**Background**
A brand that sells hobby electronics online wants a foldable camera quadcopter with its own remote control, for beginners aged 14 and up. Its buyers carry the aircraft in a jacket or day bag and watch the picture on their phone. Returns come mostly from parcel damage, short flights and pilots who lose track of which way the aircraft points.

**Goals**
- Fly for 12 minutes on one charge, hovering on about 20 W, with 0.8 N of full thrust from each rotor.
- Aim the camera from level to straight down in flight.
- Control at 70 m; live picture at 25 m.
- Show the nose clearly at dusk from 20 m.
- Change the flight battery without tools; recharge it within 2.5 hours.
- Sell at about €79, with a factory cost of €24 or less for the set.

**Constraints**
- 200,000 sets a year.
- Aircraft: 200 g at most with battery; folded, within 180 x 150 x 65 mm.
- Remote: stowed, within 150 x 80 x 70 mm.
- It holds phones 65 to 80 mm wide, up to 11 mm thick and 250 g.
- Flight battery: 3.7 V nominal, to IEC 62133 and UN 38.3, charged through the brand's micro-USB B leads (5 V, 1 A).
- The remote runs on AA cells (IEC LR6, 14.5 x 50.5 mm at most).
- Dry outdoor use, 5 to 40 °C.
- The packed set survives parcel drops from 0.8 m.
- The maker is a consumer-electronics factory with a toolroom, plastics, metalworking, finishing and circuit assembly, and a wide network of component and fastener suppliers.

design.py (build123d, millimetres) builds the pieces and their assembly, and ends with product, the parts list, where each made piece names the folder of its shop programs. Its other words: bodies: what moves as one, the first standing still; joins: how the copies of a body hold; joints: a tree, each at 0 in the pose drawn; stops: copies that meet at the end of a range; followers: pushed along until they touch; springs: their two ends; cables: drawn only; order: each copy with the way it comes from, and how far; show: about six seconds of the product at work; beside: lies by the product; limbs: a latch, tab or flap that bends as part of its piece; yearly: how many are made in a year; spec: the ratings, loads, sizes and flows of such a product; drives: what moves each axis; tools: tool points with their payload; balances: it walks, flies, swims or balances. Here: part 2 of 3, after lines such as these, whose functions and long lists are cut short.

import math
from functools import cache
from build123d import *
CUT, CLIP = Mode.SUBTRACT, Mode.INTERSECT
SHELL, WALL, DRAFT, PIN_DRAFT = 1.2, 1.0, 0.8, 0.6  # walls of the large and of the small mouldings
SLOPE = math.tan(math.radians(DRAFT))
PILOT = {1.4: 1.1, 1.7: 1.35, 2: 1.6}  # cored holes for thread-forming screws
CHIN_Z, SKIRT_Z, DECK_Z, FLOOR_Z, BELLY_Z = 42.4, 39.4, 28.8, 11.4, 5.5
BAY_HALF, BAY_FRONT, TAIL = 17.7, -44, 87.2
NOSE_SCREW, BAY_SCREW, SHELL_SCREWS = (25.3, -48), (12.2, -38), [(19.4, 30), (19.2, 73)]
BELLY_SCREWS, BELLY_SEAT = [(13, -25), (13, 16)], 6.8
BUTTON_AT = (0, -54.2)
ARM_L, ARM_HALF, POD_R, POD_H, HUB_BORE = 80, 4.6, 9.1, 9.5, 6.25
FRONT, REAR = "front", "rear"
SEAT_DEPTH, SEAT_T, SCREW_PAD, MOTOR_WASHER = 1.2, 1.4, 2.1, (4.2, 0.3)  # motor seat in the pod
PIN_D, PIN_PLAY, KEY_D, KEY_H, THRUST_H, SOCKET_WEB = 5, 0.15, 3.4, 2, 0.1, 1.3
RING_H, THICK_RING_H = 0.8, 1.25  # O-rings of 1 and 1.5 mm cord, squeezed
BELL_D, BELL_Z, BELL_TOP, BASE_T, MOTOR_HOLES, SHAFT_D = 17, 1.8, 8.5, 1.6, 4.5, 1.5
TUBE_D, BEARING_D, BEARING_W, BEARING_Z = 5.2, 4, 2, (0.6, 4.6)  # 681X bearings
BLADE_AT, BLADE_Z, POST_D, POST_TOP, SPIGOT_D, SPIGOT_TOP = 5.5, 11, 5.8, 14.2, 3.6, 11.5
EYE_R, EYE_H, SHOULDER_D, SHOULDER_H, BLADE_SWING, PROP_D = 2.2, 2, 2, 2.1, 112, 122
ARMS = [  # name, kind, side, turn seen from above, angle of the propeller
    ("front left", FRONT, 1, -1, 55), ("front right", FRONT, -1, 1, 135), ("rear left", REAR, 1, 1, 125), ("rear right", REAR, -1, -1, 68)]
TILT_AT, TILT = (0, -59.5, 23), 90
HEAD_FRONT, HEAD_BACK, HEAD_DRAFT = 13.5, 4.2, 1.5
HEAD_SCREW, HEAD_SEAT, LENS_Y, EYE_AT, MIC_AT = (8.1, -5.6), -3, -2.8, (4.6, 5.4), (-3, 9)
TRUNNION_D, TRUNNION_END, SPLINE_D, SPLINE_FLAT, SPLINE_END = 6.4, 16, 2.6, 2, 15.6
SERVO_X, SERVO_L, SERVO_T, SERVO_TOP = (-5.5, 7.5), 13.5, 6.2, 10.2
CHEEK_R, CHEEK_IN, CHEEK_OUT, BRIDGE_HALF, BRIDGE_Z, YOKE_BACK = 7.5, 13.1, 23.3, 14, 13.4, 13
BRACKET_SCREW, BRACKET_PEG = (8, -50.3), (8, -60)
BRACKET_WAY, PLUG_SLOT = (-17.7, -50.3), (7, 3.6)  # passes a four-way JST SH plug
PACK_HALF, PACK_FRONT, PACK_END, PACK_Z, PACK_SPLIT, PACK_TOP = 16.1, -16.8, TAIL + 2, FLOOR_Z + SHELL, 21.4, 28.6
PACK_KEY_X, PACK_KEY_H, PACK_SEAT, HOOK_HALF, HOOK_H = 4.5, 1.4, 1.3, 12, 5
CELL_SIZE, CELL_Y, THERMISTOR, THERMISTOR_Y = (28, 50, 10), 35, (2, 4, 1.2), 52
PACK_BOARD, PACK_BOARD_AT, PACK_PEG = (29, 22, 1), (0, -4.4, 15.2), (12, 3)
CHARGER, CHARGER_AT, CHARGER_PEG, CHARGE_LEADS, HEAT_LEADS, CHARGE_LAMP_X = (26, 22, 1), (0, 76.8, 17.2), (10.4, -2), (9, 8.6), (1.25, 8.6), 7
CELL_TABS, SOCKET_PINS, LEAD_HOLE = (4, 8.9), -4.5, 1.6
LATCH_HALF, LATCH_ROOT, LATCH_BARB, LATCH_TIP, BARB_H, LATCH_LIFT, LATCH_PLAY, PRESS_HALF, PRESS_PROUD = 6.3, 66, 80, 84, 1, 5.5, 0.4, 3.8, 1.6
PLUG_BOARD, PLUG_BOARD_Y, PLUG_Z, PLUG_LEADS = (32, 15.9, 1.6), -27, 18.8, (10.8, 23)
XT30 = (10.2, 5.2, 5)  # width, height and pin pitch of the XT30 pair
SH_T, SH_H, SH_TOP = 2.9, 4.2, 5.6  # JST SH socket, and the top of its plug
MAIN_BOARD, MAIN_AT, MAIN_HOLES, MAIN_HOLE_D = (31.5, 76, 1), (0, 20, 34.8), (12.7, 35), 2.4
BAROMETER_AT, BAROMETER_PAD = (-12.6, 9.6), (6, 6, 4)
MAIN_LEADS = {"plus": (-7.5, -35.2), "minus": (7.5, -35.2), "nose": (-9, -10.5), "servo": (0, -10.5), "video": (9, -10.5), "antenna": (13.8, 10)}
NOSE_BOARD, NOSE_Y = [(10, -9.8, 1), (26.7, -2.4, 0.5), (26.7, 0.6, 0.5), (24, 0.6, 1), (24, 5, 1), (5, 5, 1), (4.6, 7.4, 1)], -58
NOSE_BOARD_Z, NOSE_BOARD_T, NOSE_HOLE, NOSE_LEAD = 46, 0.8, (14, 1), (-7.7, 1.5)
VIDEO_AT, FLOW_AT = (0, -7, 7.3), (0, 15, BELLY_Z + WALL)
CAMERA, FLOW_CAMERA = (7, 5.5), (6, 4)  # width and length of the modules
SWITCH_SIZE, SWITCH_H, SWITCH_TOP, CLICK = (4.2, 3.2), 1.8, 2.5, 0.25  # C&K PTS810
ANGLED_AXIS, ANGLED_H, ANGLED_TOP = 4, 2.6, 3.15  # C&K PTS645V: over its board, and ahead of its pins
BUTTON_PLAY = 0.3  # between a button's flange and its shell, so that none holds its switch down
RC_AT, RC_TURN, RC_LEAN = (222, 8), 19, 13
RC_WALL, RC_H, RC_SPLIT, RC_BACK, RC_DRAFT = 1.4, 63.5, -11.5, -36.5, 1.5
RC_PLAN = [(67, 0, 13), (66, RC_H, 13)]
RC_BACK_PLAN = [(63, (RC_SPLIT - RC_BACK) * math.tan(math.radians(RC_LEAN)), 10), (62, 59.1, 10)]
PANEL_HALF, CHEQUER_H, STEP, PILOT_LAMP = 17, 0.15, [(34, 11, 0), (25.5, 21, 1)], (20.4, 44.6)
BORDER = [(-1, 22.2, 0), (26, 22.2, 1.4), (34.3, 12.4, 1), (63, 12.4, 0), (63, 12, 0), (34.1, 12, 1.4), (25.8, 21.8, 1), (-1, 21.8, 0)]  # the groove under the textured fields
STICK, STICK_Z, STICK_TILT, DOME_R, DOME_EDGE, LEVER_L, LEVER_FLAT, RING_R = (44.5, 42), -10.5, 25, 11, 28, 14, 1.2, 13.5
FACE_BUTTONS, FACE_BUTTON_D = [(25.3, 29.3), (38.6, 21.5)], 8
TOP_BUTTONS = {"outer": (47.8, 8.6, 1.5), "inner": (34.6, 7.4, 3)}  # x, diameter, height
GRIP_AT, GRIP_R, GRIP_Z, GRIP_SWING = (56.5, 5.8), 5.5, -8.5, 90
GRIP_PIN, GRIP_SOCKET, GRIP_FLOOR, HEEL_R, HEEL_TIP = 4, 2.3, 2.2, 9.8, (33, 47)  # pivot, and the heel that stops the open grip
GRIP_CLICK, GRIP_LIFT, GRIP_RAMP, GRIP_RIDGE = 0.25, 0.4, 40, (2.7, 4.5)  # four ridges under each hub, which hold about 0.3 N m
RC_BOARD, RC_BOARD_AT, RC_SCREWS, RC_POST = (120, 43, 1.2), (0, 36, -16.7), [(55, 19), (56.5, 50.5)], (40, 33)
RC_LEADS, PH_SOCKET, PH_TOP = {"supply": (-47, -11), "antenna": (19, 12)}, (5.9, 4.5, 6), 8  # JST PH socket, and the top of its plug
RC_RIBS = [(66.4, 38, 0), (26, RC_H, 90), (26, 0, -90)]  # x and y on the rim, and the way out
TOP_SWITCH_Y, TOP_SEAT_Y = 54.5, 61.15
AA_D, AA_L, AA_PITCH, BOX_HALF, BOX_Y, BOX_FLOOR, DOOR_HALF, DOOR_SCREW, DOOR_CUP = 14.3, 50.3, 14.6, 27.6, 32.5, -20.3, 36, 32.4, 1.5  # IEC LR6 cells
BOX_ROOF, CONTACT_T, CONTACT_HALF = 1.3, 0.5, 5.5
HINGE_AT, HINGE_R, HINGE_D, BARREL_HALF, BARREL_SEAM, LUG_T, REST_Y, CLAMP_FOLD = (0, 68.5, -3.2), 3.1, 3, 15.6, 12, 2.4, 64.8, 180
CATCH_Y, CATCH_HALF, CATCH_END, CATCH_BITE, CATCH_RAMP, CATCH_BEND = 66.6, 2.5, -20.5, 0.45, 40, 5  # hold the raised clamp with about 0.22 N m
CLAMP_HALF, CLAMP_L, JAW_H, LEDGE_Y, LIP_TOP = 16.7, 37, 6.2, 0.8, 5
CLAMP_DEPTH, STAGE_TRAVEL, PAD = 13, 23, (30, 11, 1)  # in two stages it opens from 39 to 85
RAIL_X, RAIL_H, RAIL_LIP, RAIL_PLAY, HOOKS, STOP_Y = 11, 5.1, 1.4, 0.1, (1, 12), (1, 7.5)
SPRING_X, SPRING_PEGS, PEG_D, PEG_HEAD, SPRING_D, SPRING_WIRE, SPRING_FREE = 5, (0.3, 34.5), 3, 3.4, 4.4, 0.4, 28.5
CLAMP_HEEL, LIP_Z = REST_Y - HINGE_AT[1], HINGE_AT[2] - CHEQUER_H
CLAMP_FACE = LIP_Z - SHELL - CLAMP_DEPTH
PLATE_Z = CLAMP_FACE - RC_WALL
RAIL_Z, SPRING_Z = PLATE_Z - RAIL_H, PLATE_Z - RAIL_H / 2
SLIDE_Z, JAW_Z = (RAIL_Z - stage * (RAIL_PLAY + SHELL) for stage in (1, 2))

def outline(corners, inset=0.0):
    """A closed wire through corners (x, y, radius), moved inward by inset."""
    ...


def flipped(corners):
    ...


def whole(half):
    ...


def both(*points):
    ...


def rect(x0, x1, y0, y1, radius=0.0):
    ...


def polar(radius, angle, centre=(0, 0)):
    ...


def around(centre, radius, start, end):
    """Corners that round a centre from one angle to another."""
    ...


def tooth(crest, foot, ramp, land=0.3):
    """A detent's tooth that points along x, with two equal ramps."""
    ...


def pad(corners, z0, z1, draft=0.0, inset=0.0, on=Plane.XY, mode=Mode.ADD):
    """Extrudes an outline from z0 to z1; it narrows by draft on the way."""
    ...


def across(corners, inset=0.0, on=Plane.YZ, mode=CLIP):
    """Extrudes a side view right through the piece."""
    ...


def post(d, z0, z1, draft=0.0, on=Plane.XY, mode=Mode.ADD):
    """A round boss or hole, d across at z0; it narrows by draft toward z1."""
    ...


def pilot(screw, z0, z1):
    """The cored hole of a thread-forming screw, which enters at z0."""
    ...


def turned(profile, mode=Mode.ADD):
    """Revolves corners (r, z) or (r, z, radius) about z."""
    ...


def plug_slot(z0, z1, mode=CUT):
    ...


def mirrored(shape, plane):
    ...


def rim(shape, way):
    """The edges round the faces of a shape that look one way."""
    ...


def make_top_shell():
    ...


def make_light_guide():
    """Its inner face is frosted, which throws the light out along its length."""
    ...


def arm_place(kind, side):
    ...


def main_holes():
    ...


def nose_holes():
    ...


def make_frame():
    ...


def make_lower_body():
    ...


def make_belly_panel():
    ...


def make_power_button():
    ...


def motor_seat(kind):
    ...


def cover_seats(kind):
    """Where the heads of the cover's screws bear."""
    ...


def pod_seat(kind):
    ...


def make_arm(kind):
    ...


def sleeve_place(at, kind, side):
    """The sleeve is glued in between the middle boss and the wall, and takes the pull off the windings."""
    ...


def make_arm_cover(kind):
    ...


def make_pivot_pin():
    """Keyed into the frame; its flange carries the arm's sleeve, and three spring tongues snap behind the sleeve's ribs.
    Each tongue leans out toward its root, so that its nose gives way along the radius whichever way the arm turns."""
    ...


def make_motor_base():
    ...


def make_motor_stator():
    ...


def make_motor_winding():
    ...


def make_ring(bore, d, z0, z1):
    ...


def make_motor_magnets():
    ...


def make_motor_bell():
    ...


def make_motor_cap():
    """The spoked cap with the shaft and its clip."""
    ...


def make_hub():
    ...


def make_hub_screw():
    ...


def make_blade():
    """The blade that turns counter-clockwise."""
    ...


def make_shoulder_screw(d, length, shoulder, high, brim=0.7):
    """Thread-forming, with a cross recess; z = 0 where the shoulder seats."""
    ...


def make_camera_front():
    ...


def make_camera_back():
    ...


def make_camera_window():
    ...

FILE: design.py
def make_camera_module(width, length):
    """Sensor on its carrier, which stands on z = 0; the lens barrel looks along +z."""
    with BuildPart() as module:
        pad(rect(-width / 2, width / 2, -width / 2, width / 2, 0.3), 0, length - 2)
        post(5, length - 2, length)
        turned([(0, length - 0.2), (1, length - 0.5), (1.7, length), (0, length)], CUT)
    return module.part


def make_servo_case():
    with BuildPart() as case:
        pad(rect(*SERVO_X, -SERVO_T / 2, SERVO_L - SERVO_T / 2, 0.4), -SERVO_T / 2, SERVO_T / 2)
        post(SERVO_T - 0.4, SERVO_X[1], SERVO_TOP, on=Plane.YZ)
        post(SPLINE_D + 0.05, SERVO_TOP - 4, SERVO_TOP, on=Plane.YZ, mode=CUT)
    return case.part


def make_servo_output():
    with BuildPart() as output:
        post(SPLINE_D, SERVO_TOP - 4, SPLINE_END - 0.4, on=Plane.YZ)
        post(SPLINE_D, SPLINE_END - 0.4, SPLINE_END, 45, Plane.YZ)
        for way in (1, -1):
            pad(rect(CHEEK_IN - 1, 20, way * SPLINE_FLAT / 2, way * 2), -2, 2, mode=CUT)
    return output.part


@cache
def yoke(inset):
    """Half the camera bracket, from the middle out to the cheek; origin on the tilt axis."""
    top, radius = CHIN_Z - TILT_AT[2] + (0 if inset else 1), CHEEK_R + 0.2
    cheek = [*around((0, 0), radius, 90, 320), (YOKE_BACK, (YOKE_BACK * math.cos(math.radians(40)) - radius) / math.sin(math.radians(40)), 3),
             (YOKE_BACK, top, 0), (5.5, top, 0), (5.5, radius, 3)]
    with BuildPart() as body:
        pad(cheek, -inset, CHEEK_OUT - inset, DRAFT, inset, Plane.YZ)
        if not inset:
            fillet(rim(body.part, (1, 0, 0)), 0.5)
        pad(rect(-4.5, 10, BRIDGE_Z - 0.3 + inset / 2, top, 0), -inset, BRIDGE_HALF - inset, DRAFT, inset, Plane.YZ)
    return body.part


def bracket_holes(side, mode=CUT):
    """What the top slide forms."""
    top = CHIN_Z - TILT_AT[2]
    for (x, y), d in ((BRACKET_SCREW, 2), (BRACKET_PEG, 2.1)):
        with Locations((x, y - TILT_AT[1])):
            post(d, top, top - 2, mode=mode)
    if side < 0:
        with Locations((-BRACKET_WAY[0], BRACKET_WAY[1] - TILT_AT[1])):
            plug_slot(top, top - 2, mode)


def make_bracket(side):
    top, wall_x = CHIN_Z - TILT_AT[2], CHEEK_OUT - WALL / 2
    with BuildPart() as bracket:
        add(yoke(0))
        pad(rect(-1.5, 1.5, -8.8, -7, 0.4), CHEEK_IN, CHEEK_OUT - 2, DRAFT, on=Plane.YZ)
        for z in (15, 17.5):
            pad(rect(-5, -4.2, z - 0.5, z + 0.5), 0, BRIDGE_HALF - 5, DRAFT, on=Plane.YZ)
        pad(rect(-20, 20, -20, BRIDGE_Z + 0.2), -1, CHEEK_IN, DRAFT, on=Plane.YZ, mode=CUT)
        pad(rect(-1, 30, -20, 20), top, 30, mode=CUT)
        add(yoke(WALL), mode=CUT)
        if side > 0:  # socket of the servo's output
            post(5, wall_x, CHEEK_IN - 0.9, PIN_DRAFT, Plane.YZ)
            pad(rect(-SPLINE_D / 2, SPLINE_D / 2, -SPLINE_FLAT / 2, SPLINE_FLAT / 2), 0, SPLINE_END + 0.5, inset=-0.02, on=Plane.YZ, mode=CUT)
            post(1.8, 0, wall_x - WALL / 2, PIN_DRAFT / 4, Plane.YZ, CUT)
        else:  # bearing of the trunnion, slotted for the cables
            post(TRUNNION_D + 2.5, wall_x, CHEEK_IN, PIN_DRAFT, Plane.YZ)
            post(TRUNNION_D + 0.28, CHEEK_IN, wall_x - WALL / 2, PIN_DRAFT, Plane.YZ, CUT)
            with Locations(Rot(45, 0, 0)):
                pad(rect(2, 5, -1.7, 1.7), CHEEK_IN, wall_x - WALL / 2, PIN_DRAFT, on=Plane.YZ, mode=CUT)
        bracket_holes(side)
        pad(rect(-0.4, 0.4, -1.8, 1.8, 0.35), CHEEK_OUT - 0.1, CHEEK_OUT + 1, on=Plane.YZ, mode=CUT)
    return bracket.part if side > 0 else mirrored(bracket.part, Plane.YZ)


# ---------------------------------------------------------------- battery and boards

def pack_plan():
    return rect(-PACK_HALF, PACK_HALF, PACK_FRONT, PACK_END, 1.5)


def pack_pegs():
    """The screws through the two boards, and the height at which each board lies."""
    return [([(x, at[1] + y) for x, y in both(peg)], at[2]) for at, peg in ((PACK_BOARD_AT, PACK_PEG), (CHARGER_AT, CHARGER_PEG))]


def socket_notches(mode=CUT):
    """Openings for the XT30 socket in front, and for the micro-USB B socket and the charge lamp at the tail."""
    for x, half, y, board in ((0, XT30[0] / 2 + 0.05, PACK_FRONT, PACK_BOARD_AT), (0, 4.2, PACK_END, CHARGER_AT), (CHARGE_LAMP_X, 0.9, PACK_END, CHARGER_AT)):
        pad(rect(x - half, x + half, y - 1.8, y + 1.8), board[2] + PACK_BOARD[2] - 0.05, PACK_SPLIT, -DRAFT, mode=mode)


def key_groove(wall, mode):
    """The groove along the lid that takes the frame's rib; larger by wall."""
    end = 1 if mode == CUT else -0.6
    pad(rect(PACK_KEY_X - 1 - wall, PACK_KEY_X + 1 + wall, PACK_FRONT - end, PACK_END + end), PACK_TOP, PACK_TOP - PACK_KEY_H - wall, DRAFT, mode=mode)


def make_battery_tray():
    floor = PACK_Z + SHELL
    with BuildPart() as tray:
        pad(pack_plan(), PACK_SPLIT, PACK_Z, DRAFT)
        pad(pack_plan(), PACK_SPLIT, floor, DRAFT, SHELL, mode=CUT)
        for way in (1, -1):
            y = CELL_Y + way * (CELL_SIZE[1] / 2 + 0.7)
            pad(rect(-9, 9, y - 0.6, y + 0.6), floor, floor + 3)
        for (pegs, board), back in zip(pack_pegs(), (PACK_BOARD_AT[1] + PACK_BOARD[1] / 2 + 0.7, CHARGER_AT[1] - CHARGER[1] / 2 - 0.7)):
            for x, y in pegs:
                wall = math.copysign(PACK_HALF - 0.6, x)
                pad(rect(x, wall, y - 1.5, y + 1.5), floor, board, PIN_DRAFT)
                pad(rect(x, wall, back - 0.6, back + 0.6), floor, board + PACK_BOARD[2], PIN_DRAFT)
            with Locations(*pegs):
                post(5, floor, board, PIN_DRAFT)
                post(2.9, PACK_Z, board - PACK_SEAT, PIN_DRAFT, mode=CUT)
                post(1.6, PACK_Z, board, mode=CUT)
        pad(rect(-4, 4, PACK_FRONT + 2.5, PACK_FRONT + 3.7), floor, PACK_BOARD_AT[2])
        with Locations(*both((9, PACK_END))):
            pad(rect(-0.65, 0.65, -5, -0.6), floor, CHARGER_AT[2], PIN_DRAFT)
        socket_notches()
        # latch: a tongue in the floor with two barbs, ramped toward the bay; the finger that presses its ribs draws the pack out by the hook
        pad(whole([(LATCH_HALF, LATCH_TIP, 0), (LATCH_HALF, LATCH_ROOT, 0.5), (LATCH_HALF + 1.1, LATCH_ROOT, 0.5), (LATCH_HALF + 1.1, LATCH_TIP + 1.1, 0.5)]), PACK_Z, floor, mode=CUT)
        barb = [(LATCH_BARB - 4, PACK_Z + 0.1, 0), (LATCH_BARB - 1, PACK_Z - BARB_H, 0), (LATCH_BARB, PACK_Z - BARB_H, 0), (LATCH_BARB, PACK_Z + 0.1, 0)]
        for side in (1, -1):
            pad(barb, side * PRESS_HALF, side * LATCH_HALF, on=Plane.YZ)
        with Locations((0, LATCH_BARB - 0.6)), GridLocations(0, 2.5, 1, 4):
            pad(rect(-PRESS_HALF, PRESS_HALF, -0.6, 0.6), PACK_Z, FLOOR_Z - PRESS_PROUD, DRAFT)
        pad(rect(-HOOK_HALF, HOOK_HALF, TAIL + 0.3, PACK_END - 0.2, 0.6), PACK_Z, FLOOR_Z - HOOK_H, DRAFT)
        pad(rect(-3, 3, LATCH_BARB - 2.2, LATCH_BARB - 1.1), floor, CHARGER_AT[2] - 1.4)  # meets the charger board before a thumb overbends the tongue
    return tray.part


def make_battery_lid():
    ceiling = PACK_TOP - SHELL
    with BuildPart() as lid:
        pad(pack_plan(), PACK_SPLIT, PACK_TOP, DRAFT)
        pad(pack_plan(), PACK_SPLIT, ceiling, DRAFT, SHELL, mode=CUT)
        key_groove(SHELL, Mode.ADD)
        key_groove(0, CUT)
        for pegs, board in pack_pegs():
            with Locations(*pegs):
                post(3.4, ceiling, board + PACK_BOARD[2], PIN_DRAFT)
                pilot(1.4, board + PACK_BOARD[2], board + 7)
        for side in (1, -1):  # ribs that locate it on the tray
            for y in (-10, 7.5, 62.5, 82):
                pad(rect(side * 13, side * 15.3, y - 0.6, y + 0.6), ceiling, PACK_SPLIT, PIN_DRAFT)
                pad(rect(side * 13, side * (PACK_HALF - SHELL), y - 0.6, y + 0.6), ceiling, PACK_SPLIT - 1.5, PIN_DRAFT)
    return lid.part


def make_block(length, width, thick, radius=1.0, *holes):
    """A board, cell or pad that stands on z = 0; holes: (diameter, places)."""
    with BuildPart() as block:
        with BuildSketch():
            RectangleRounded(length, width, radius)
            for d, places in holes:
                with Locations(*places):
                    Circle(d / 2, mode=CUT)
        extrude(amount=thick)
    return block.part


def make_main_board():
    return make_block(*MAIN_BOARD, 2, (MAIN_HOLE_D, [(x, y - MAIN_AT[1]) for x, y in main_holes()]), (LEAD_HOLE, both(MAIN_LEADS["minus"])))


def make_barometer_pad():
    """Open-cell foam, glued at its rim; it gives round the sensor, and keeps rotor wash and light off its port."""
    return make_block(*BAROMETER_PAD)


def make_battery_board():
    return make_block(*PACK_BOARD, 1, (1.6, both(PACK_PEG)), (LEAD_HOLE, both(CELL_TABS)), (1.9, both((XT30[2] / 2, SOCKET_PINS))))


def make_charger_board():
    return make_block(*CHARGER, 1, (1.6, both(CHARGER_PEG)))


def make_connector_board():
    middle = PACK_Z + PLUG_BOARD[1] / 2
    return make_block(*PLUG_BOARD, 1, (1.8, both((XT30[2] / 2, middle - PLUG_Z))), (LEAD_HOLE, both((PLUG_LEADS[0], middle - PLUG_LEADS[1]))))


def make_nose_board():
    with BuildPart() as board:
        pad(whole(NOSE_BOARD), 0, NOSE_BOARD_T)
        with Locations(*both(NOSE_HOLE)):
            post(1.6, 0, NOSE_BOARD_T, mode=CUT)
    return board.part


def make_power_plug():
    """XT30 plug, upright on its board."""
    w, h, pitch = XT30
    with BuildPart() as plug:
        pad(rect(-w / 2, w / 2, -h / 2, h / 2, 0.8), 0, 10)
        pad(rect(-w / 2, w / 2, -h / 2, h / 2, 0.8), 3.5, 10, inset=0.6, mode=CUT)
        with Locations(*both((pitch / 2, 0))):
            post(2, 3, 9)
    return plug.part


def make_power_socket():
    """XT30 socket, lying on its board; z = 0 at its shoulder."""
    w, h, pitch = XT30
    with BuildPart() as socket:
        pad(rect(-w / 2, w / 2, -h / 2, h / 2), 0, 7)
        pad(rect(-w / 2, w / 2, -h / 2, h / 2, 1), 0, -6.4, inset=0.65)
        with Locations(*both((pitch / 2, 0))):
            post(2, -6.4, 0, mode=CUT)
    return socket.part


def make_lead_socket(ways):
    """JST SH socket, 1 mm pitch; its mouth looks along +z."""
    with BuildPart() as socket:
        pad(rect(-1 - ways / 2, 1 + ways / 2, -SH_T / 2, SH_T / 2), 0, SH_H)
        pad(rect(-0.4 - ways / 2, 0.4 + ways / 2, -0.65, 1.05), 1.2, SH_H, mode=CUT)
    return socket.part


def make_lead_plug(ways):
    with BuildPart() as plug:
        pad(rect(-0.4 - ways / 2, 0.4 + ways / 2, -0.65, 1.05), 1.2, SH_H, inset=-0.01)
        pad(rect(-1 - ways / 2, 1 + ways / 2, -1, 1.4), SH_H, SH_TOP)
    return plug.part


def make_video_module():
    with BuildPart() as module:
        pad(rect(-10.5, 10.5, -14, 14, 1), 0, 0.8)
        pad(rect(-7, 7, -6, 6, 0.5), 0.8, 2.6)
        with Locations((5, -10.5), (0, 10.5)):
            pad(rect(-5, 5, -1.5, 1.5), 0.8, 2)
    return module.part


def make_switch():
    length, width = SWITCH_SIZE
    with BuildPart() as switch:
        pad(rect(-length / 2, length / 2, -width / 2, width / 2, 0.3), 0, SWITCH_H)
        post(2.3, SWITCH_H - 1, SWITCH_H, mode=CUT)
    return switch.part


def make_angled_switch():
    """In its bracket; z = 0 over its pins, and its board lies toward +y."""
    with BuildPart() as switch:
        pad(rect(-3.7, 3.7, -3.1, ANGLED_AXIS), -0.9, ANGLED_H)
        with Locations(*both((3.55, 0))):
            pad(rect(-0.15, 0.15, 1, ANGLED_AXIS), -4.2, 0)
        post(3.6, ANGLED_H - 1, ANGLED_H, mode=CUT)
    return switch.part


def make_plunger(d, case, top):
    with BuildPart() as plunger:
        post(d, case - 1 + CLICK, top)
    return plunger.part


def make_supply_socket():
    """JST PH socket, two ways at 2 mm pitch; its mouth looks along +z."""
    length, width, high = PH_SOCKET
    with BuildPart() as socket:
        pad(rect(-length / 2, length / 2, -width / 2, width / 2), 0, high)
        pad(rect(-length / 2, length / 2, -width / 2, width / 2), 1.2, high, inset=0.55, mode=CUT)
    return socket.part


def make_supply_plug():
    length, width, high = PH_SOCKET
    with BuildPart() as plug:
        pad(rect(-length / 2, length / 2, -width / 2, width / 2), 1.2, high, inset=0.54)
        pad(rect(-length / 2, length / 2, -width / 2, width / 2), high, PH_TOP)
    return plug.part


def make_screw(d, length):
    """Pan-head screw for plastics."""
    with BuildPart() as screw:
        turned([(0, -length), (0.1 * d, -length), (d / 2, 0.8 * d - length), (d / 2, 0), (0.95 * d, 0), (0.95 * d, 0.48 * d), (0.66 * d, 0.83 * d), (0, 0.83 * d)])
    return screw.part


def make_motor_screw():
    """M1.6 x 4 with its captive washer, which bears at z = 0."""
    (washer, thick), tip = MOTOR_WASHER, -SCREW_PAD - BASE_T
    with BuildPart() as screw:
        turned([(0, tip), (0.6, tip), (0.8, tip + 0.2), (0.8, 0), (washer / 2, 0), (washer / 2, thick), (1.6, thick), (1.6, thick + 0.6), (1, thick + 1.3), (0, thick + 1.3)])
    return screw.part


def make_o_ring(bore, cord):
    with BuildPart() as ring:
        Torus((bore + cord) / 2, cord / 2)
    return ring.part


# ---------------------------------------------------------------- remote control

def grip_recess():
    x, y = GRIP_AT
    return whole([(x + GRIP_R + 0.2, -5, 0), (x + GRIP_R + 0.2, y + GRIP_R, GRIP_R)])


@cache
def heel_rooms():
    """Where the heels of the grips swing, under the face."""
    start, end, reach = HEEL_TIP[0] - 2, HEEL_TIP[1] + GRIP_SWING, HEEL_R + 0.3
    with BuildPart() as room:
        with Locations(GRIP_AT):
            arc = [(x, y, reach - 1) for x, y, _ in around((0, 0), reach, start, end)]
            pad([(0, 0, 0), (GRIP_R + 0.1, -1.5, 0), (*polar(reach, start), 0), *arc, (*polar(reach, end), 0)],
                RC_SPLIT, -RC_WALL, PIN_DRAFT, (RC_SPLIT - GRIP_Z) * math.tan(math.radians(PIN_DRAFT)))
        pad(grip_recess(), RC_SPLIT, 0, mode=CUT)
    return [room.part, mirrored(room.part, Plane.YZ)]


def step_plan():
    return [(STEP[0][0] + 1, 9.8, 0), STEP[1]]


@cache
def face_shell(inset):
    with BuildPart() as body:
        pad(whole(RC_PLAN), RC_SPLIT - inset, -inset, RC_DRAFT, inset * 0.97)
        fillet(rim(body.part, (0, 0, 1)), 2 - inset)
        pad(whole(step_plan()), -0.5 - inset, 1, inset=-inset, mode=CUT)
        pad(grip_recess(), GRIP_Z - inset, 1, -RC_DRAFT, -inset, mode=CUT)
        if inset:
            for x, y in both((GRIP_AT[0] + 9, 0)):
                pad(rect(x - 3, x + 3, 0, 12.4), GRIP_Z - inset, 1, -RC_DRAFT, mode=CUT)
            with Locations(*both(STICK)):
                turned([(0, -2 - inset), (9 + inset / 2, -2 - inset), (11.5 + inset, -inset), (11.5 + inset, 1), (0, 1)], CUT)
    return body.part


def texture():
    """Raised diamonds on the side fields and a chequer on the middle panel."""
    def clear(x, y):
        return (PANEL_HALF + 2.8 < x < 62 and 14.3 < y < 59.2 and math.dist((x, y), STICK) > RING_R + 2.2 and (y > 24 or x + 0.85 * y > 47.5)
                and all(math.dist((x, y), b) > FACE_BUTTON_D / 2 + 2.7 for b in FACE_BUTTONS) and (x < 54 or y < 50 or math.dist((x, y), (53, 50.5)) < 9))
    spots = [(20 + 2.6 * i, 14.6 + 2.2 * j) for i in range(17) for j in range(21) if (i + j) % 2 == 0]
    diamond = Solid.make_loft([Pos(0, 0, -0.03) * outline([(2.45, 0, 0), (0, 2.05, 0), (-2.45, 0, 0), (0, -2.05, 0)]), Vertex(0, 0, 0.45)], ruled=True)
    square = Solid.make_box(2.4, 2.4, 2 * CHEQUER_H, Plane((-1.2, -1.2, -CHEQUER_H)))
    return ([diamond.moved(Pos(x, y)) for x, y in both(*[s for s in spots if clear(*s)]) if math.dist((x, y), PILOT_LAMP) > 3.5]
            + [square.moved(Pos(2.7 * (i - 5.5), 23.5 + 2.6 * j)) for i in range(12) for j in range(15) if (i + j) % 2 == 0])


def top_button_holes(mode=CUT):
    for x, d, _ in TOP_BUTTONS.values():
        with Locations(*both((x, 0, RC_SPLIT))):
            post(d + 0.4, -RC_H - 1, 3 - RC_H, on=Plane.XZ, mode=mode)


def lug_x():
    return BARREL_HALF + RING_H


def grip_ridges(mode=Mode.ADD):
    """The ridges round a grip's pivot, or the grooves in its hub, which the rubber ring draws onto them."""
    play = 0.15 if mode == CUT else 0
    with PolarLocations(0, 360 // GRIP_SWING, 45):
        pad([(y, GRIP_Z + z, 0) for z, y, _ in tooth(GRIP_CLICK, -0.1, GRIP_RAMP, 0.6)], GRIP_RIDGE[0] - 6 * play, GRIP_RIDGE[1] + play, on=Plane.YZ, mode=mode)


@cache
def make_remote_front():
    board_top, (_, hinge_y, hinge_z) = RC_BOARD_AT[2] + RC_BOARD[2], HINGE_AT
    with BuildPart() as lug:
        pad(rect(lug_x() - 0.08, lug_x() + LUG_T + 0.08, RC_H - 1, hinge_y + HINGE_R + 0.2), RC_SPLIT, 0, PIN_DRAFT)
        across([(60, -0.1, 0), (hinge_y + HINGE_R, -0.1, HINGE_R), (hinge_y + HINGE_R + 0.1, -12, 0), (60, -12, 0)])
        # a spring finger, whose tooth snaps over the heel of the raised clamp
        pad(rect(lug_x() - 0.08, lug_x() + SHELL, CATCH_Y - CATCH_HALF, CATCH_Y + CATCH_HALF), RC_SPLIT, CATCH_END, PIN_DRAFT)
        with Locations((0, CATCH_Y)):
            pad(tooth(BARREL_HALF - CATCH_BITE, lug_x() + 0.1, CATCH_RAMP), CATCH_END, CATCH_END + 2.5)
    with BuildPart() as front:
        add(face_shell(0))
        pad(whole([(23.5, RC_H - 1, 0), (22, REST_Y, 1)]), RC_SPLIT, -2, DRAFT)
        with Locations(*both((27, RC_H))):
            pad(rect(-2.6, 2.6, -1, 0.7, 0.6), RC_SPLIT, -6, DRAFT)
        add([lug.part, mirrored(lug.part, Plane.YZ)])
        add(face_shell(RC_WALL), mode=CUT)
        with Locations(*both(STICK)):
            turned([(11, -0.5), (RING_R, -0.5), (RING_R, 0), (RING_R - 0.8, 1.2, 0.6), (11, 1.2)])
            turned([(0, -5), (8.8, -5), (8.8, -2), (9.2, -2), (11.3, 0), (11.8, 1.3), (0, 1.3)], CUT)
        with Locations(*both(*FACE_BUTTONS)):
            post(FACE_BUTTON_D + 2.6, -1, -4, DRAFT)
            post(FACE_BUTTON_D + 0.4, 1, -5, mode=CUT)
            post(FACE_BUTTON_D + 1.2, 1, -0.3, mode=CUT)
        for x in (-PANEL_HALF, PANEL_HALF):
            pad(rect(x - 0.25, x + 0.25, STEP[1][1] - 1, RC_H - 2), -0.3, 1, mode=CUT)
        for x in (-PANEL_HALF, 0, PANEL_HALF):
            pad(rect(x - 0.25, x + 0.25, 10, STEP[1][1]), -0.8, 1, mode=CUT)
        for border in (BORDER, flipped(BORDER)):
            pad(border, -0.25, 1, mode=CUT)
        with Locations(PILOT_LAMP):
            pad(rect(-1.3, 1.3, -0.7, 0.7, 0.6), 1, -RC_WALL, mode=CUT)
        with Locations(*both(*RC_SCREWS)):
            post(4.6, -1, board_top, PIN_DRAFT)
            pilot(2, board_top, -4)
        x, y = GRIP_AT
        for side in (1, -1):  # the grips' stops and bearings
            pad(rect(side * (x - 13), side * (x - 5), y + GRIP_R + 0.6, y + GRIP_R + 2.7), -1, GRIP_Z - RC_WALL, PIN_DRAFT)
        with Locations(*both(GRIP_AT)):
            post(9.4, GRIP_Z - 1, GRIP_Z - GRIP_FLOOR)
            post(GRIP_PIN + 0.2, GRIP_Z + 1, RC_SPLIT, mode=CUT)
        add(heel_rooms(), mode=CUT)
        with Locations(*both(GRIP_AT)):
            grip_ridges()
        top_button_holes()
        with Locations((0, hinge_y, hinge_z)):
            post(HINGE_D + 0.2, -20, 20, on=Plane.YZ, mode=CUT)
        add(texture())
    return front.part


@cache
def back_shell(inset):
    with BuildPart() as body:
        start, end = Plane.XY.offset(RC_SPLIT), Plane.XY.offset(RC_BACK + inset)
        add(Solid.make_loft([start * outline(whole(RC_PLAN), inset * 1.05), end * outline(whole(RC_BACK_PLAN), inset * 0.85)], ruled=True))
        fillet(rim(body.part, (0, 0, -1)), 3 - inset)
    return body.part


def cell_box():
    return rect(-BOX_HALF, BOX_HALF, BOX_Y - 1.5 * AA_PITCH, BOX_Y + 1.5 * AA_PITCH)


def door_plan():
    return rect(-DOOR_HALF, DOOR_HALF, BOX_Y - 23, BOX_Y + 23, 2)


def door_tabs():
    return [(0, BOX_Y + way * 12) for way in (1, -1)]


def contact_places():
    """Each contact plate, from plus to minus: its place, facing the cells along x, and half its width."""
    return [(Location((side * BOX_HALF, BOX_Y + share * AA_PITCH, BOX_FLOOR), (0, 0, 90 + side * 90)), CONTACT_HALF + (1 - abs(share)) * AA_PITCH)
            for side, share in ((-1, -1), (1, -0.5), (-1, 0.5), (1, 1))]


def box_openings(mode=CUT):
    """Slots for the contacts' tags, and windows for the door's tabs."""
    with Locations(*[at for at, _ in contact_places()]):
        pad(rect(-0.2, 1, -1.6, 1.6), 0, 2, mode=mode)
    with Locations(*door_tabs()):
        pad(rect(-DOOR_HALF - 2.5, 4 - DOOR_HALF, -3.2, 3.2), RC_BACK + RC_WALL, RC_BACK + RC_WALL + 2, mode=mode)

def sound_slots(mode=CUT):
    """Notches in the lower rim, beside the buzzer."""
    with GridLocations(4, 0, 9, 1):
        pad(rect(-1, 1, -1, 4), RC_SPLIT, RC_SPLIT - 4.5, RC_DRAFT, mode=mode)


def make_remote_back():
    board, inside = RC_BOARD_AT[2], RC_BACK + RC_WALL
    with BuildPart() as wells:
        with Locations(*both(*RC_SCREWS)):
            post(7.4, RC_BACK, board, PIN_DRAFT)
        for x, y in both(*RC_SCREWS):
            pad(rect(x, x * 1.25, y - 1.2, y + 1.2), RC_BACK, board - 1, PIN_DRAFT)
        with Locations(*both(RC_POST)), PolarLocations(0, 2, 0, 180):
            pad(rect(-2.5, 2.5, -0.75, 0.75), RC_BACK, board, PIN_DRAFT)
        for x, y, turn in RC_RIBS:
            with Locations(Location((x, y), turn), Location((-x, y), 180 - turn)):
                pad(rect(-4.3, 0, -0.85, 0.85), RC_BACK, RC_SPLIT, PIN_DRAFT)
        add(back_shell(RC_WALL / 2), mode=CLIP)
    with BuildPart() as back:
        add(back_shell(0))
        add(back_shell(RC_WALL), mode=CUT)
        add(wells.part)
        for x, y, turn in RC_RIBS:  # tongues that locate the front shell
            with Locations(Location((x, y), turn), Location((-x, y), 180 - turn)):
                pad([(-3.9, RC_SPLIT - 0.1, 0), (-RC_WALL - 0.15, RC_SPLIT - 0.1, 0), (-RC_WALL - 0.15, RC_SPLIT + 0.7, 0), (-RC_WALL - 0.6, RC_SPLIT + 1.3, 0), (-3.9, RC_SPLIT + 1.3, 0)], -0.55, 0.55, on=Plane.XZ)
        pad(door_plan(), inside - 0.5, inside + 1.3, inset=-1.3)
        pad(cell_box(), inside, BOX_FLOOR + BOX_ROOF, DRAFT, -1.5)
        with Locations((DOOR_SCREW, BOX_Y)):
            post(8.8, inside, inside + DOOR_CUP + 1.3)
            post(3.9, inside, inside + 7.5, DRAFT)
            post(6.2, inside, inside + DOOR_CUP, mode=CUT)
            pilot(1.7, inside + DOOR_CUP, inside + 7.5)
        pad(door_plan(), RC_BACK, inside, mode=CUT)
        pad(cell_box(), BOX_FLOOR, inside, -DRAFT, mode=CUT)
        with Locations((0, BOX_Y)), GridLocations(0, AA_PITCH, 1, 2):
            pad(rect(-18, 18, -0.6, 0.6), BOX_FLOOR, BOX_FLOOR - 3, DRAFT)
        for at, half in contact_places():  # each contact slides down between two rails
            rail = [(-0.5, half + 0.15, 0), (CONTACT_T + 0.1, half + 0.15, 0), (CONTACT_T + 0.1, half - 1, 0), (1.8, half - 1, 0), (1.8, half + 2.2, 0), (-0.5, half + 2.2, 0)]
            with Locations(at):
                for way in (1, -1):
                    pad([(x, way * y, r) for x, y, r in rail], 0, -10, PIN_DRAFT)
        box_openings()
        sound_slots()
        with Locations(*both(*RC_SCREWS)):
            post(4.8, RC_BACK, board - 1.4, PIN_DRAFT, mode=CUT)
            post(2.2, RC_BACK, board, mode=CUT)
        top_button_holes()
    return back.part


def make_battery_door():
    inside = RC_BACK + RC_WALL
    with BuildPart() as door:
        pad(door_plan(), RC_BACK, inside, inset=0.2)
        with Locations(*door_tabs()):
            pad([(1.9 - DOOR_HALF, inside - 0.2, 0), (0.3 - DOOR_HALF, inside - 0.2, 0), (0.3 - DOOR_HALF, inside + 0.1, 0), (-1.3 - DOOR_HALF, inside + 0.4, 0),
                 (-1.3 - DOOR_HALF, inside + 1.4, 0), (1.9 - DOOR_HALF, inside + 1.4, 0)], -2.9, 2.9, on=Plane.XZ)
        with Locations((DOOR_SCREW, BOX_Y)):
            post(5.8, inside, inside + DOOR_CUP)
            post(3.5, RC_BACK, RC_BACK + DOOR_CUP, mode=CUT)
            post(2, RC_BACK, inside + DOOR_CUP, mode=CUT)
    return door.part


def make_contact(poles):
    """A cell contact plate, facing +x, its tag folded over the box once it is in; poles: (y, True for the spring of a minus end)."""
    half, top = max(y for y, _ in poles) + CONTACT_HALF, BOX_ROOF + CONTACT_T
    with BuildPart() as contact:
        pad(rect(-half, half, -AA_D, 0, 1), 0, CONTACT_T, on=Plane.YZ)
        pad([(0, -1, 0), (CONTACT_T, -1, 0), (CONTACT_T, BOX_ROOF, 0.3), (4, BOX_ROOF, 0), (4, top, 0), (0, top, 0.8)], -1.5, 1.5, on=Plane.XZ)
        for y, spring in poles:
            with Locations((0, y, -AA_D / 2)):
                post(8 if spring else 5, CONTACT_T, 2 * BOX_HALF - AA_L - 1.1 if spring else 1.1, 25, Plane.YZ)
    return contact.part


def make_aa_cell():
    with BuildPart() as cell:
        turned([(0, 0), (AA_D / 2 - 0.4, 0), (AA_D / 2, 0.5), (AA_D / 2, 48.6), (AA_D / 2 - 0.4, 49.1), (2.55, 49.1), (2.55, AA_L), (0, AA_L)])
    return cell.part


def make_remote_board():
    return make_block(*RC_BOARD, 4, (2.2, [(x, y - RC_BOARD_AT[1]) for x, y in both(*RC_SCREWS)]))


def make_stick_base():
    """The stick module's case; origin where its axes cross."""
    with BuildPart() as base:
        pad(rect(-6.5, 6.5, -6.5, 6.5, 1), RC_BOARD_AT[2] + RC_BOARD[2] - STICK_Z, 3.5)
        pad(rect(-5.5, 5.5, -5.5, 5.5), -4.2, 3.1, mode=CUT)
        gate = (2 + 3.5 * math.sin(math.radians(STICK_TILT))) / math.cos(math.radians(STICK_TILT))
        pad(rect(-gate, gate, -gate, gate), 0, 4, mode=CUT)
        post(2.05, -7, 7, on=Plane.YZ, mode=CUT)
    return base.part


def make_stick_yoke():
    with BuildPart() as yoke_:
        pad(rect(-5.4, 5.4, -3.4, 3.4), -1.6, 1.6)
        post(2, -6.5, 6.5, on=Plane.YZ)
        pad(rect(-3.1, 3.1, -2.1, 2.1), -2, 2, mode=CUT)
        post(1.55, -4, 4, on=Plane.XZ, mode=CUT)
    return yoke_.part


def make_stick_lever():
    with BuildPart() as lever:
        turned([(0, -1), (2, -1), (2, LEVER_L - 0.4), (1.6, LEVER_L), (0, LEVER_L)])
        post(1.5, -3.4, 3.4, on=Plane.XZ)
        pad(rect(-2, 2, LEVER_FLAT, 3), LEVER_L - 5, LEVER_L, mode=CUT)
    return lever.part


def make_stick_cap():
    """Slips over the 4 mm lever and its flat; its dome is captive under the face."""
    edge, inner, bore = polar(DOME_R, DOME_EDGE), polar(DOME_R - 1.1, DOME_EDGE + 3.4), 2.06
    with BuildPart() as cap:
        with BuildSketch(Plane.XZ):
            with BuildLine():
                neck, socket = (3.3, math.sqrt(DOME_R ** 2 - 3.3 ** 2)), (bore, math.sqrt((DOME_R - 1.1) ** 2 - bore ** 2))
                RadiusArc(neck, edge, DOME_R)
                Line(edge, inner)
                RadiusArc(socket, inner, DOME_R - 1.1)
                Polyline(socket, (bore, LEVER_L), (0, LEVER_L), (0, 15.9), (2.3, 16.3), (2.8, 16.3), (3.2, 15.8), neck)
            make_face()
        revolve(axis=Axis.Z)
        pad(rect(-1.7, 1.7, LEVER_FLAT + 0.06, 2.2), LEVER_L - 3, LEVER_L)
    return cap.part


def make_face_button():
    foot, r, flange = RC_BOARD_AT[2] + RC_BOARD[2] + SWITCH_TOP, FACE_BUTTON_D / 2, -4 - BUTTON_PLAY
    with BuildPart() as button:
        turned([(0, 0.9), (r - 0.05, 0.9, 0.5), (r, flange), (r + 0.8, flange), (r + 0.8, flange - 1), (r - 1.1, flange - 1), (r - 1.2, -0.3), (1.2, -0.3), (1, foot), (0, foot)])
    return button.part


def make_top_button(which):
    """Along z, from the inside of the remote's top wall; its stem stands on the switch's axis."""
    _, d, proud = TOP_BUTTONS[which]
    r, top, foot = d / 2, RC_H + proud - TOP_SEAT_Y, TOP_SWITCH_Y + ANGLED_TOP - TOP_SEAT_Y
    with BuildPart() as button:
        turned([(0, top), (r - 0.07, top, 0.6), (r, -BUTTON_PLAY), (r + 0.7, -BUTTON_PLAY), (r + 0.7, -BUTTON_PLAY - 1), (r - 1.1, -BUTTON_PLAY - 1),
                (r - 1.2, top - 1.2), (1.2, top - 1.2), (1.1, foot), (0, foot)])
    return button.part


def grip_plan():
    inner = 0.35 - GRIP_AT[0]
    return [(inner, -GRIP_R, 0.3), *around((0, 0), GRIP_R, -90, 90), (inner, GRIP_R, 0.3)]


@cache
def grip_body(inset):
    with BuildPart() as body:
        pad(grip_plan(), GRIP_Z, -0.5, RC_DRAFT, inset)
        across([(-GRIP_R - 0.1, -12, 0), (-GRIP_R + 0.3, -0.55, 3), (8, -0.55, 0), (8, -12, 0)], inset)
    return body.part


@cache
def make_grip():
    """The right grip; origin on its pivot."""
    with BuildPart() as grip:
        add(grip_body(0))
        add(grip_body(RC_WALL), mode=CUT)
        post(2 * GRIP_R - 2, -1.7, GRIP_Z)  # hub and heel
        pad([(0, 0, 0), (*polar(GRIP_R - 0.3, -12), 0), *[(*polar(HEEL_R, angle), 0.3) for angle in HEEL_TIP]], GRIP_Z, -RC_WALL - GRIP_LIFT, PIN_DRAFT)
        post(GRIP_PIN + 0.1, GRIP_Z, GRIP_Z + GRIP_SOCKET, mode=CUT)
        pilot(2, GRIP_Z + GRIP_SOCKET, -1.7)
        grip_ridges(CUT)
        with Locations((PANEL_HALF - GRIP_AT[0], 0)):
            pad(rect(-0.25, 0.25, -4, 6), -0.85, 0, mode=CUT)
    return grip.part


def base_channels(side, mode=CUT):
    """One half of the channel that takes the phone's lower edge, of the pocket under it, and the groove of one rail."""
    edge = side * (CLAMP_HALF + 0.1)
    pad(rect(LEDGE_Y, LIP_TOP + 0.5, CLAMP_FACE, LIP_Z - SHELL), edge, 0, PIN_DRAFT, on=Plane.YZ, mode=mode)
    pad(rect(CLAMP_HEEL + SHELL, LEDGE_Y - SHELL, CLAMP_FACE, -2.4), edge, 0, PIN_DRAFT, on=Plane.YZ, mode=mode)
    pad(rect(CLAMP_HEEL + SHELL, CLAMP_L + 1, RAIL_Z + SHELL, PLATE_Z), side * RAIL_X, edge, -PIN_DRAFT, on=Plane.YZ, mode=mode)


def hinge_pilot(side, mode=CUT):
    post(PILOT[2] + 0.05, side * BARREL_HALF, 0, PIN_DRAFT, Plane.YZ, mode)


def spring_pegs(y, z0, z1):
    way = math.copysign(1, z1 - z0)
    with Locations(*both((SPRING_X, y))):
        turned([(0, z0), (PEG_D / 2 + 0.05, z0), (PEG_D / 2, z1 - way * 1.3), (PEG_HEAD / 2, z1 - way * 0.9), (PEG_HEAD / 2, z1 - way * 0.4), (PEG_D / 2, z1), (0, z1)])


def make_clamp_base():
    """Origin on the hinge."""
    lean = math.tan(math.radians(PIN_DRAFT))
    heel = [(CLAMP_HEEL + (z - RC_SPLIT + HINGE_AT[2]) * lean, z, 0) for z in (LIP_Z, PLATE_Z)]
    with BuildPart() as base:
        pad([(HINGE_R, LIP_Z, 0), *around((0, 0), HINGE_R - 0.06, 0, 180), (-HINGE_R, LIP_Z, 0), *heel, (LIP_TOP + 0.2, PLATE_Z, 0), (LIP_TOP, LIP_Z, 0)],
            -BARREL_HALF, BARREL_HALF, on=Plane.YZ)
        pad(rect(-CLAMP_HALF, CLAMP_HALF, LIP_TOP + 0.5, CLAMP_L, 0.6), PLATE_Z, CLAMP_FACE)
        pad(rect(-BARREL_HALF, BARREL_HALF, 0, LIP_TOP + 1), PLATE_Z, CLAMP_FACE)
        # two rails, the foot on which the slide rests, and the rib that stops it
        pad(rect(-RAIL_X - RAIL_LIP, RAIL_X + RAIL_LIP, CLAMP_HEEL, CLAMP_L), PLATE_Z, RAIL_Z, PIN_DRAFT)
        pad(rect(-RAIL_X - 2.7, RAIL_X + 2.7, CLAMP_HEEL, CLAMP_HEEL + SHELL + 0.06), PLATE_Z, RAIL_Z + SHELL, PIN_DRAFT)
        pad(rect(SHELL - RAIL_X, RAIL_X - SHELL, CLAMP_HEEL + SHELL, CLAMP_L + 1), RAIL_Z, PLATE_Z, PIN_DRAFT, mode=CUT)
        pad(rect(-2, 2, STOP_Y[0] + STAGE_TRAVEL + 1, STOP_Y[0] + STAGE_TRAVEL + 2.5), PLATE_Z, PLATE_Z - 2.9)
        spring_pegs(SPRING_PEGS[0], PLATE_Z, RAIL_Z + 0.2)
        for side in (1, -1):
            base_channels(side)
            with BuildPart(mode=Mode.PRIVATE) as seam:
                pad(rect(side * BARREL_SEAM - 0.3, side * BARREL_SEAM + 0.3, -4, 4), 0, 4)
                post(2 * HINGE_R - 0.7, -20, 20, on=Plane.YZ, mode=CUT)
            add(seam.part, mode=CUT)
            hinge_pilot(side)
    return base.part


def stage_edge(stage):
    """Half the width of the rails that the slide (1) or the jaw (2) runs on."""
    return RAIL_X + RAIL_LIP + (stage - 1) * (RAIL_PLAY + SHELL + RAIL_LIP)


def hook_windows(stage, back, mode=CUT):
    """The windows through which the mould forms the hooks."""
    edge = stage_edge(stage) + RAIL_PLAY
    for side in (1, -1):
        for y in HOOKS:
            pad(rect(side * (edge - RAIL_LIP), side * edge, y - 2, y + 2), back, back + 2 * (SHELL + RAIL_PLAY), mode=mode)


def stage_plate(stage, back, half):
    """A plate with two side walls, whose four hooks reach round the rails in front of it."""
    edge, foot, top = stage_edge(stage) + RAIL_PLAY, CLAMP_HEEL + SHELL, back + 3 * SHELL + 2 * RAIL_PLAY
    pad(rect(-half, half, foot, CLAMP_L), back, back + SHELL)
    for side in (1, -1):
        pad(rect(side * edge, side * (edge + SHELL), foot, CLAMP_L), back + SHELL, top)
        for y in HOOKS:
            pad(rect(side * (edge - RAIL_LIP), side * edge, y - 2, y + 2), top - SHELL, top)
    hook_windows(stage, back)


def make_clamp_slide():
    """The middle stage: it runs on the base's rails, and its own edges are the rails of the jaw."""
    with BuildPart() as slide_:
        stage_plate(1, SLIDE_Z, stage_edge(2))
        with Locations((0, STOP_Y[0])):
            post(4.2, SLIDE_Z + SHELL, SLIDE_Z + 3.2)
            post(PILOT[2], SLIDE_Z, SLIDE_Z + 3.2, mode=CUT)
        pad(rect(-1.2, 1.2, STOP_Y[1] - 1.5, STOP_Y[1] + STAGE_TRAVEL + 1, 1), SLIDE_Z, SLIDE_Z + SHELL, mode=CUT)
        with Locations(*both((SPRING_X, SPRING_PEGS[1]))):
            pad(rect(-1.9, 1.9, -1.9, 6, 1.8), SLIDE_Z, SLIDE_Z + SHELL, mode=CUT)
    return slide_.part


def jaw_mouth(side, mode=CUT):
    """Half the channel behind the jaw's lip, which takes the phone's upper edge."""
    pad(rect(CLAMP_L - 0.6, CLAMP_L + JAW_H - RC_WALL, CLAMP_FACE, LIP_Z - SHELL), side * (CLAMP_HALF + 1), 0, PIN_DRAFT, on=Plane.YZ, mode=mode)


def jaw_pockets(inset=0.0, mode=CUT):
    for side in (1, -1):
        pad(rect(side * 0.6, side * (CLAMP_HALF - 0.7), CLAMP_L + SHELL, CLAMP_L + JAW_H - SHELL, 0.5), JAW_Z, CLAMP_FACE - SHELL - inset, PIN_DRAFT, inset, mode=mode)


def make_clamp_jaw():
    top = CLAMP_L + JAW_H
    with BuildPart() as jaw:
        edge = stage_edge(2) + RAIL_PLAY
        stage_plate(2, JAW_Z, edge + SHELL)
        for side in (1, -1):  # its side walls run on up to the base, which stiffens it and covers the springs
            pad(rect(side * edge, side * (edge + SHELL), CLAMP_HEEL + SHELL, CLAMP_L + 0.5), JAW_Z + 3 * SHELL + 2 * RAIL_PLAY, PLATE_Z - 0.3, PIN_DRAFT)
        across(whole([(edge + SHELL, JAW_Z, 0), (edge + SHELL - (PLATE_Z - JAW_Z) * SLOPE, PLATE_Z, 0)]), on=Plane.XZ)
        pad(rect(-CLAMP_HALF - 0.5, CLAMP_HALF + 0.5, CLAMP_L - 0.02, top, 0.6), JAW_Z, LIP_Z, PIN_DRAFT)
        pad(rect(-14, 14, top - 1, top + 0.5, 0.5), JAW_Z, LIP_Z - 1.5, PIN_DRAFT)
        jaw_pockets()
        for side in (1, -1):
            jaw_mouth(side)
        spring_pegs(SPRING_PEGS[1], JAW_Z + SHELL, PLATE_Z - 0.3)
        pad(rect(-2.3, 2.3, CLAMP_HEEL - 3, STOP_Y[0] + 2.3, 2), JAW_Z, JAW_Z + SHELL, mode=CUT)
        with Locations((0, STOP_Y[1])):
            post(4.2, JAW_Z, JAW_Z - 2)
            post(PILOT[2], JAW_Z - 2, JAW_Z + SHELL, mode=CUT)
    return jaw.part


def make_jaw_pad():
    return make_block(*PAD)


def spring_length():
    return SPRING_PEGS[1] - SPRING_PEGS[0] - PEG_HEAD


def make_clamp_spring():
    return make_ring(SPRING_D - 2 * SPRING_WIRE, SPRING_D, 0, spring_length())


# ---------------------------------------------------------------- places

DOWN = Rot(180, 0, 0)
ARM_AT = [arm_place(kind, side) for _, kind, side, _, _ in ARMS]
MOTOR_AT = [at * Pos(ARM_L, 0, motor_seat(arm[1])) for at, arm in zip(ARM_AT, ARMS)]
ROTOR_AT = [Location(at.position, (0, 0, arm[4])) for at, arm in zip(MOTOR_AT, ARMS)]
BLADES_AT = [[at * Rot(0, 0, turn) * Pos(BLADE_AT, 0, BLADE_Z) for turn in (0, 180)] for at in ROTOR_AT]
HEAD = Location(TILT_AT, (90, 0, 0))
PLUG_AT = Location((0, PLUG_BOARD_Y, PLUG_Z), (-90, 0, 0))
PLUG_BOARD_AT = Location((0, PLUG_BOARD_Y - PLUG_BOARD[2], PACK_Z + PLUG_BOARD[1] / 2), (-90, 0, 0))
POWER_SWITCH = Pos(*BUTTON_AT, NOSE_BOARD_Z + NOSE_BOARD_T)
SERVO_SOCKET, *LEAD_SOCKETS = [Pos(Vector(MAIN_AT) + Vector(*MAIN_LEADS[name], MAIN_BOARD[2])) for name in ("servo", "nose", "video")]
LEAD_SOCKETS += [Location((NOSE_LEAD[0], NOSE_Y + NOSE_LEAD[1] - 1.6, NOSE_BOARD_Z + NOSE_BOARD_T + SH_T / 2), (-90, 0, 0)),
                 Pos(VIDEO_AT) * Location((-6.5, -7.5, 0.8 + SH_T / 2), (90, 0, 0))]
RC = Pos(*RC_AT, -RC_SPLIT * math.sin(math.radians(RC_LEAN))) * Rot(0, 0, RC_TURN) * Rot(90 - RC_LEAN, 0, 0)
RC_BOARD_TOP = RC_BOARD_AT[2] + RC_BOARD[2]
STICKS_AT = [RC * Pos(x, y, STICK_Z) for x, y in both(STICK)]
FACE_AT = [RC * Pos(x, y, 0) for x, y in both(*FACE_BUTTONS)]
TOP_X = [x for x, _ in both(*[(b[0], 0) for b in TOP_BUTTONS.values()])]
TOP_AT = [RC * Location((x, TOP_SEAT_Y, RC_SPLIT), (-90, 0, 0)) for x in TOP_X]
SWITCHES_AT = [POWER_SWITCH, *[at * Pos(0, 0, RC_BOARD_TOP) for at in FACE_AT]]
ANGLED_AT = [RC * Location((x, TOP_SWITCH_Y, RC_BOARD_TOP + ANGLED_AXIS), (-90, 0, 0)) for x in TOP_X]
SUPPLY_AT = RC * Pos(RC_BOARD_AT) * Pos(*RC_LEADS["supply"]) * DOWN
GRIPS_AT = [RC * Pos(x, y, 0) for x, y in both(GRIP_AT)]
CLAMP = RC * Pos(HINGE_AT)
CONTACTS_AT = [RC * at for at, _ in contact_places()]
CELLS_AT = [RC * Location((way * (AA_L + 1.1 - BOX_HALF), BOX_Y + k * AA_PITCH, BOX_FLOOR - AA_D / 2), (0, -90 * way, 0)) for k, way in ((-1, 1), (0, -1), (1, 1))]

if __name__ == "__main__":
    front_arm, rear_arm, blade, grip = make_arm(FRONT), make_arm(REAR), make_blade(), make_grip()
    front_cover, rear_cover, pivot_pin, blade_cw = make_arm_cover(FRONT), make_arm_cover(REAR), make_pivot_pin(), mirrored(blade, Plane.XZ)

    def copies(piece, places):
        return [place * piece for place in places]

    assembly = Compound(children=[
        Location() * make_frame(),  # Frame-1
        Location() * make_top_shell(),  # Top shell-1
        Location() * make_light_guide(),  # Light guide-1
        Location() * make_lower_body(),  # Lower body-1
        Location() * make_belly_panel(),  # Belly panel-1
        POWER_SWITCH * Pos(0, 0, SWITCH_TOP) * make_power_button(),  # Power button-1
        ARM_AT[0] * front_arm,  # Front left arm-1
        ARM_AT[1] * mirrored(front_arm, Plane.XZ),  # Front right arm-1
        ARM_AT[2] * rear_arm,  # Rear left arm-1
        ARM_AT[3] * mirrored(rear_arm, Plane.XZ),  # Rear right arm-1
        *copies(front_cover, ARM_AT[:2]),  # Front arm cover
        *copies(rear_cover, ARM_AT[2:]),  # Rear arm cover
        *copies(pivot_pin, ARM_AT),  # Pivot pin
        *copies(make_ring(1.4, 1.9, -3, 3), [sleeve_place(at, arm[1], arm[2]) for at, arm in zip(ARM_AT, ARMS)]),  # Wire sleeve
        *copies(make_screw(2, 6), [at * Pos(0, 0, THRUST_H + KEY_H + SOCKET_WEB) for at in ARM_AT]),  # Pivot screw
        *copies(make_screw(1.4, 5), [at * Pos(seat) * DOWN for at, arm in zip(ARM_AT, ARMS) for seat in (*cover_seats(arm[1]), pod_seat(arm[1]))]),  # Cover screw
        *copies(make_motor_base(), MOTOR_AT),  # Motor base
        *copies(make_motor_stator(), MOTOR_AT),  # Motor stator
        *copies(make_motor_winding(), MOTOR_AT),  # Motor winding
        *copies(make_ring(SHAFT_D + 0.02, BEARING_D, 0, BEARING_W), [at * Pos(0, 0, z) for at in MOTOR_AT for z in BEARING_Z]),  # Motor bearing
        *copies(make_motor_cap(), ROTOR_AT),  # Motor cap
        *copies(make_motor_bell(), ROTOR_AT),  # Motor bell
        *copies(make_motor_magnets(), ROTOR_AT),  # Motor magnets
        *copies(make_motor_screw(), [at * Pos(0, way * MOTOR_HOLES, -SCREW_PAD) * DOWN for at in MOTOR_AT for way in (1, -1)]),  # Motor screw
        *copies(make_hub(), ROTOR_AT),  # Hub
        *copies(make_hub_screw(), [at * Pos(0, 0, POST_TOP) for at in ROTOR_AT]),  # Hub screw
        *copies(blade_cw, BLADES_AT[0] + BLADES_AT[3]),  # Blade CW
        *copies(blade, BLADES_AT[1] + BLADES_AT[2]),  # Blade CCW
        *copies(make_shoulder_screw(1.4, 3, SHOULDER_D, SHOULDER_H, 1), sum(BLADES_AT, [])),  # Blade screw
        HEAD * make_camera_front(),  # Camera front-1
        HEAD * make_camera_back(),  # Camera back-1
        HEAD * make_camera_window(),  # Camera window-1
        HEAD * Pos(0, LENS_Y, HEAD_FRONT - WALL - 1.1 - CAMERA[1]) * make_camera_module(*CAMERA),  # Camera module-1
        HEAD * make_servo_case(),  # Servo case-1
        HEAD * make_servo_output(),  # Servo output-1
        *copies(make_screw(1.4, 8), [HEAD * Pos(x, y, HEAD_SEAT) * DOWN for x, y in both(HEAD_SCREW)]),  # Camera screw
        Pos(TILT_AT) * make_bracket(1),  # Left bracket-1
        Pos(TILT_AT) * make_bracket(-1),  # Right bracket-1
        *copies(make_screw(1.7, 5), [Pos(x, y, CHIN_Z - 1.15) * DOWN for x, y in both(BRACKET_SCREW)]),  # Bracket screw
        *copies(make_screw(1.7, 6), [Pos(x, y, CHIN_Z) * DOWN for x, y in both(NOSE_SCREW)] + [Pos(x, y, DECK_Z - 1.1) * DOWN for x, y in both(BAY_SCREW)]),  # Body screw
        *copies(make_screw(1.7, 8), [Pos(x, y, DECK_Z - 1.1) * DOWN for x, y in both(*SHELL_SCREWS)]),  # Shell screw
        *copies(make_screw(1.4, 4), [Pos(x, y, BELLY_SEAT) * DOWN for x, y in both(*BELLY_SCREWS)]),  # Belly screw
        Pos(MAIN_AT) * make_main_board(),  # Main board-1
        Pos(MAIN_AT) * Pos(*BAROMETER_AT, MAIN_BOARD[2]) * make_barometer_pad(),  # Barometer pad-1
        *copies(make_o_ring(2, 1), [Pos(x, y, MAIN_AT[2] - RING_H / 2) for x, y in main_holes()]),  # Board damper
        *copies(make_shoulder_screw(1.4, 4, 2, RING_H + MAIN_BOARD[2]), [Pos(x, y, MAIN_AT[2] - RING_H) for x, y in main_holes()]),  # Board screw
        Pos(0, NOSE_Y, NOSE_BOARD_Z) * make_nose_board(),  # Nose board-1
        *copies(make_screw(1.4, 4), [Pos(x, y, NOSE_BOARD_Z + NOSE_BOARD_T) for x, y in nose_holes()]),  # Nose board screw
        *copies(make_lead_socket(4), LEAD_SOCKETS),  # Lead socket
        *copies(make_lead_plug(4), LEAD_SOCKETS),  # Lead plug
        SERVO_SOCKET * make_lead_socket(3),  # Servo socket-1
        SERVO_SOCKET * make_lead_plug(3),  # Servo plug-1
        Pos(VIDEO_AT) * make_video_module(),  # Video module-1
        Pos(FLOW_AT) * Pos(0, 0, FLOW_CAMERA[1]) * DOWN * make_camera_module(*FLOW_CAMERA),  # Flow camera-1
        PLUG_BOARD_AT * make_connector_board(),  # Connector board-1
        PLUG_AT * make_power_plug(),  # Power plug-1
        Location() * make_battery_tray(),  # Battery tray-1
        Location() * make_battery_lid(),  # Battery lid-1
        Pos(0, CELL_Y, PACK_Z + SHELL) * make_block(*CELL_SIZE, 2),  # Flight cell-1
        Pos(0, THERMISTOR_Y, PACK_Z + SHELL + CELL_SIZE[2]) * make_block(*THERMISTOR, 0.9),  # Cell thermistor-1
        *copies(make_screw(1.4, 6), [Pos(x, y, board - PACK_SEAT) * DOWN for pegs, board in pack_pegs() for x, y in pegs]),  # Pack screw
        Pos(PACK_BOARD_AT) * make_battery_board(),  # Battery board-1
        Pos(CHARGER_AT) * make_charger_board(),  # Charger board-1
        PLUG_AT * Pos(0, 0, PACK_FRONT - PLUG_BOARD_Y) * make_power_socket(),  # Power socket-1
        *copies(make_switch(), SWITCHES_AT),  # Switch
        *copies(make_plunger(2.2, SWITCH_H, SWITCH_TOP), SWITCHES_AT),  # Switch plunger
        *copies(make_angled_switch(), ANGLED_AT),  # Angled switch
        *copies(make_plunger(3.5, ANGLED_H, ANGLED_TOP), ANGLED_AT),  # Angled switch plunger
        RC * make_remote_front(),  # Remote front-1
        RC * make_remote_back(),  # Remote back-1
        RC * make_battery_door(),  # Battery door-1
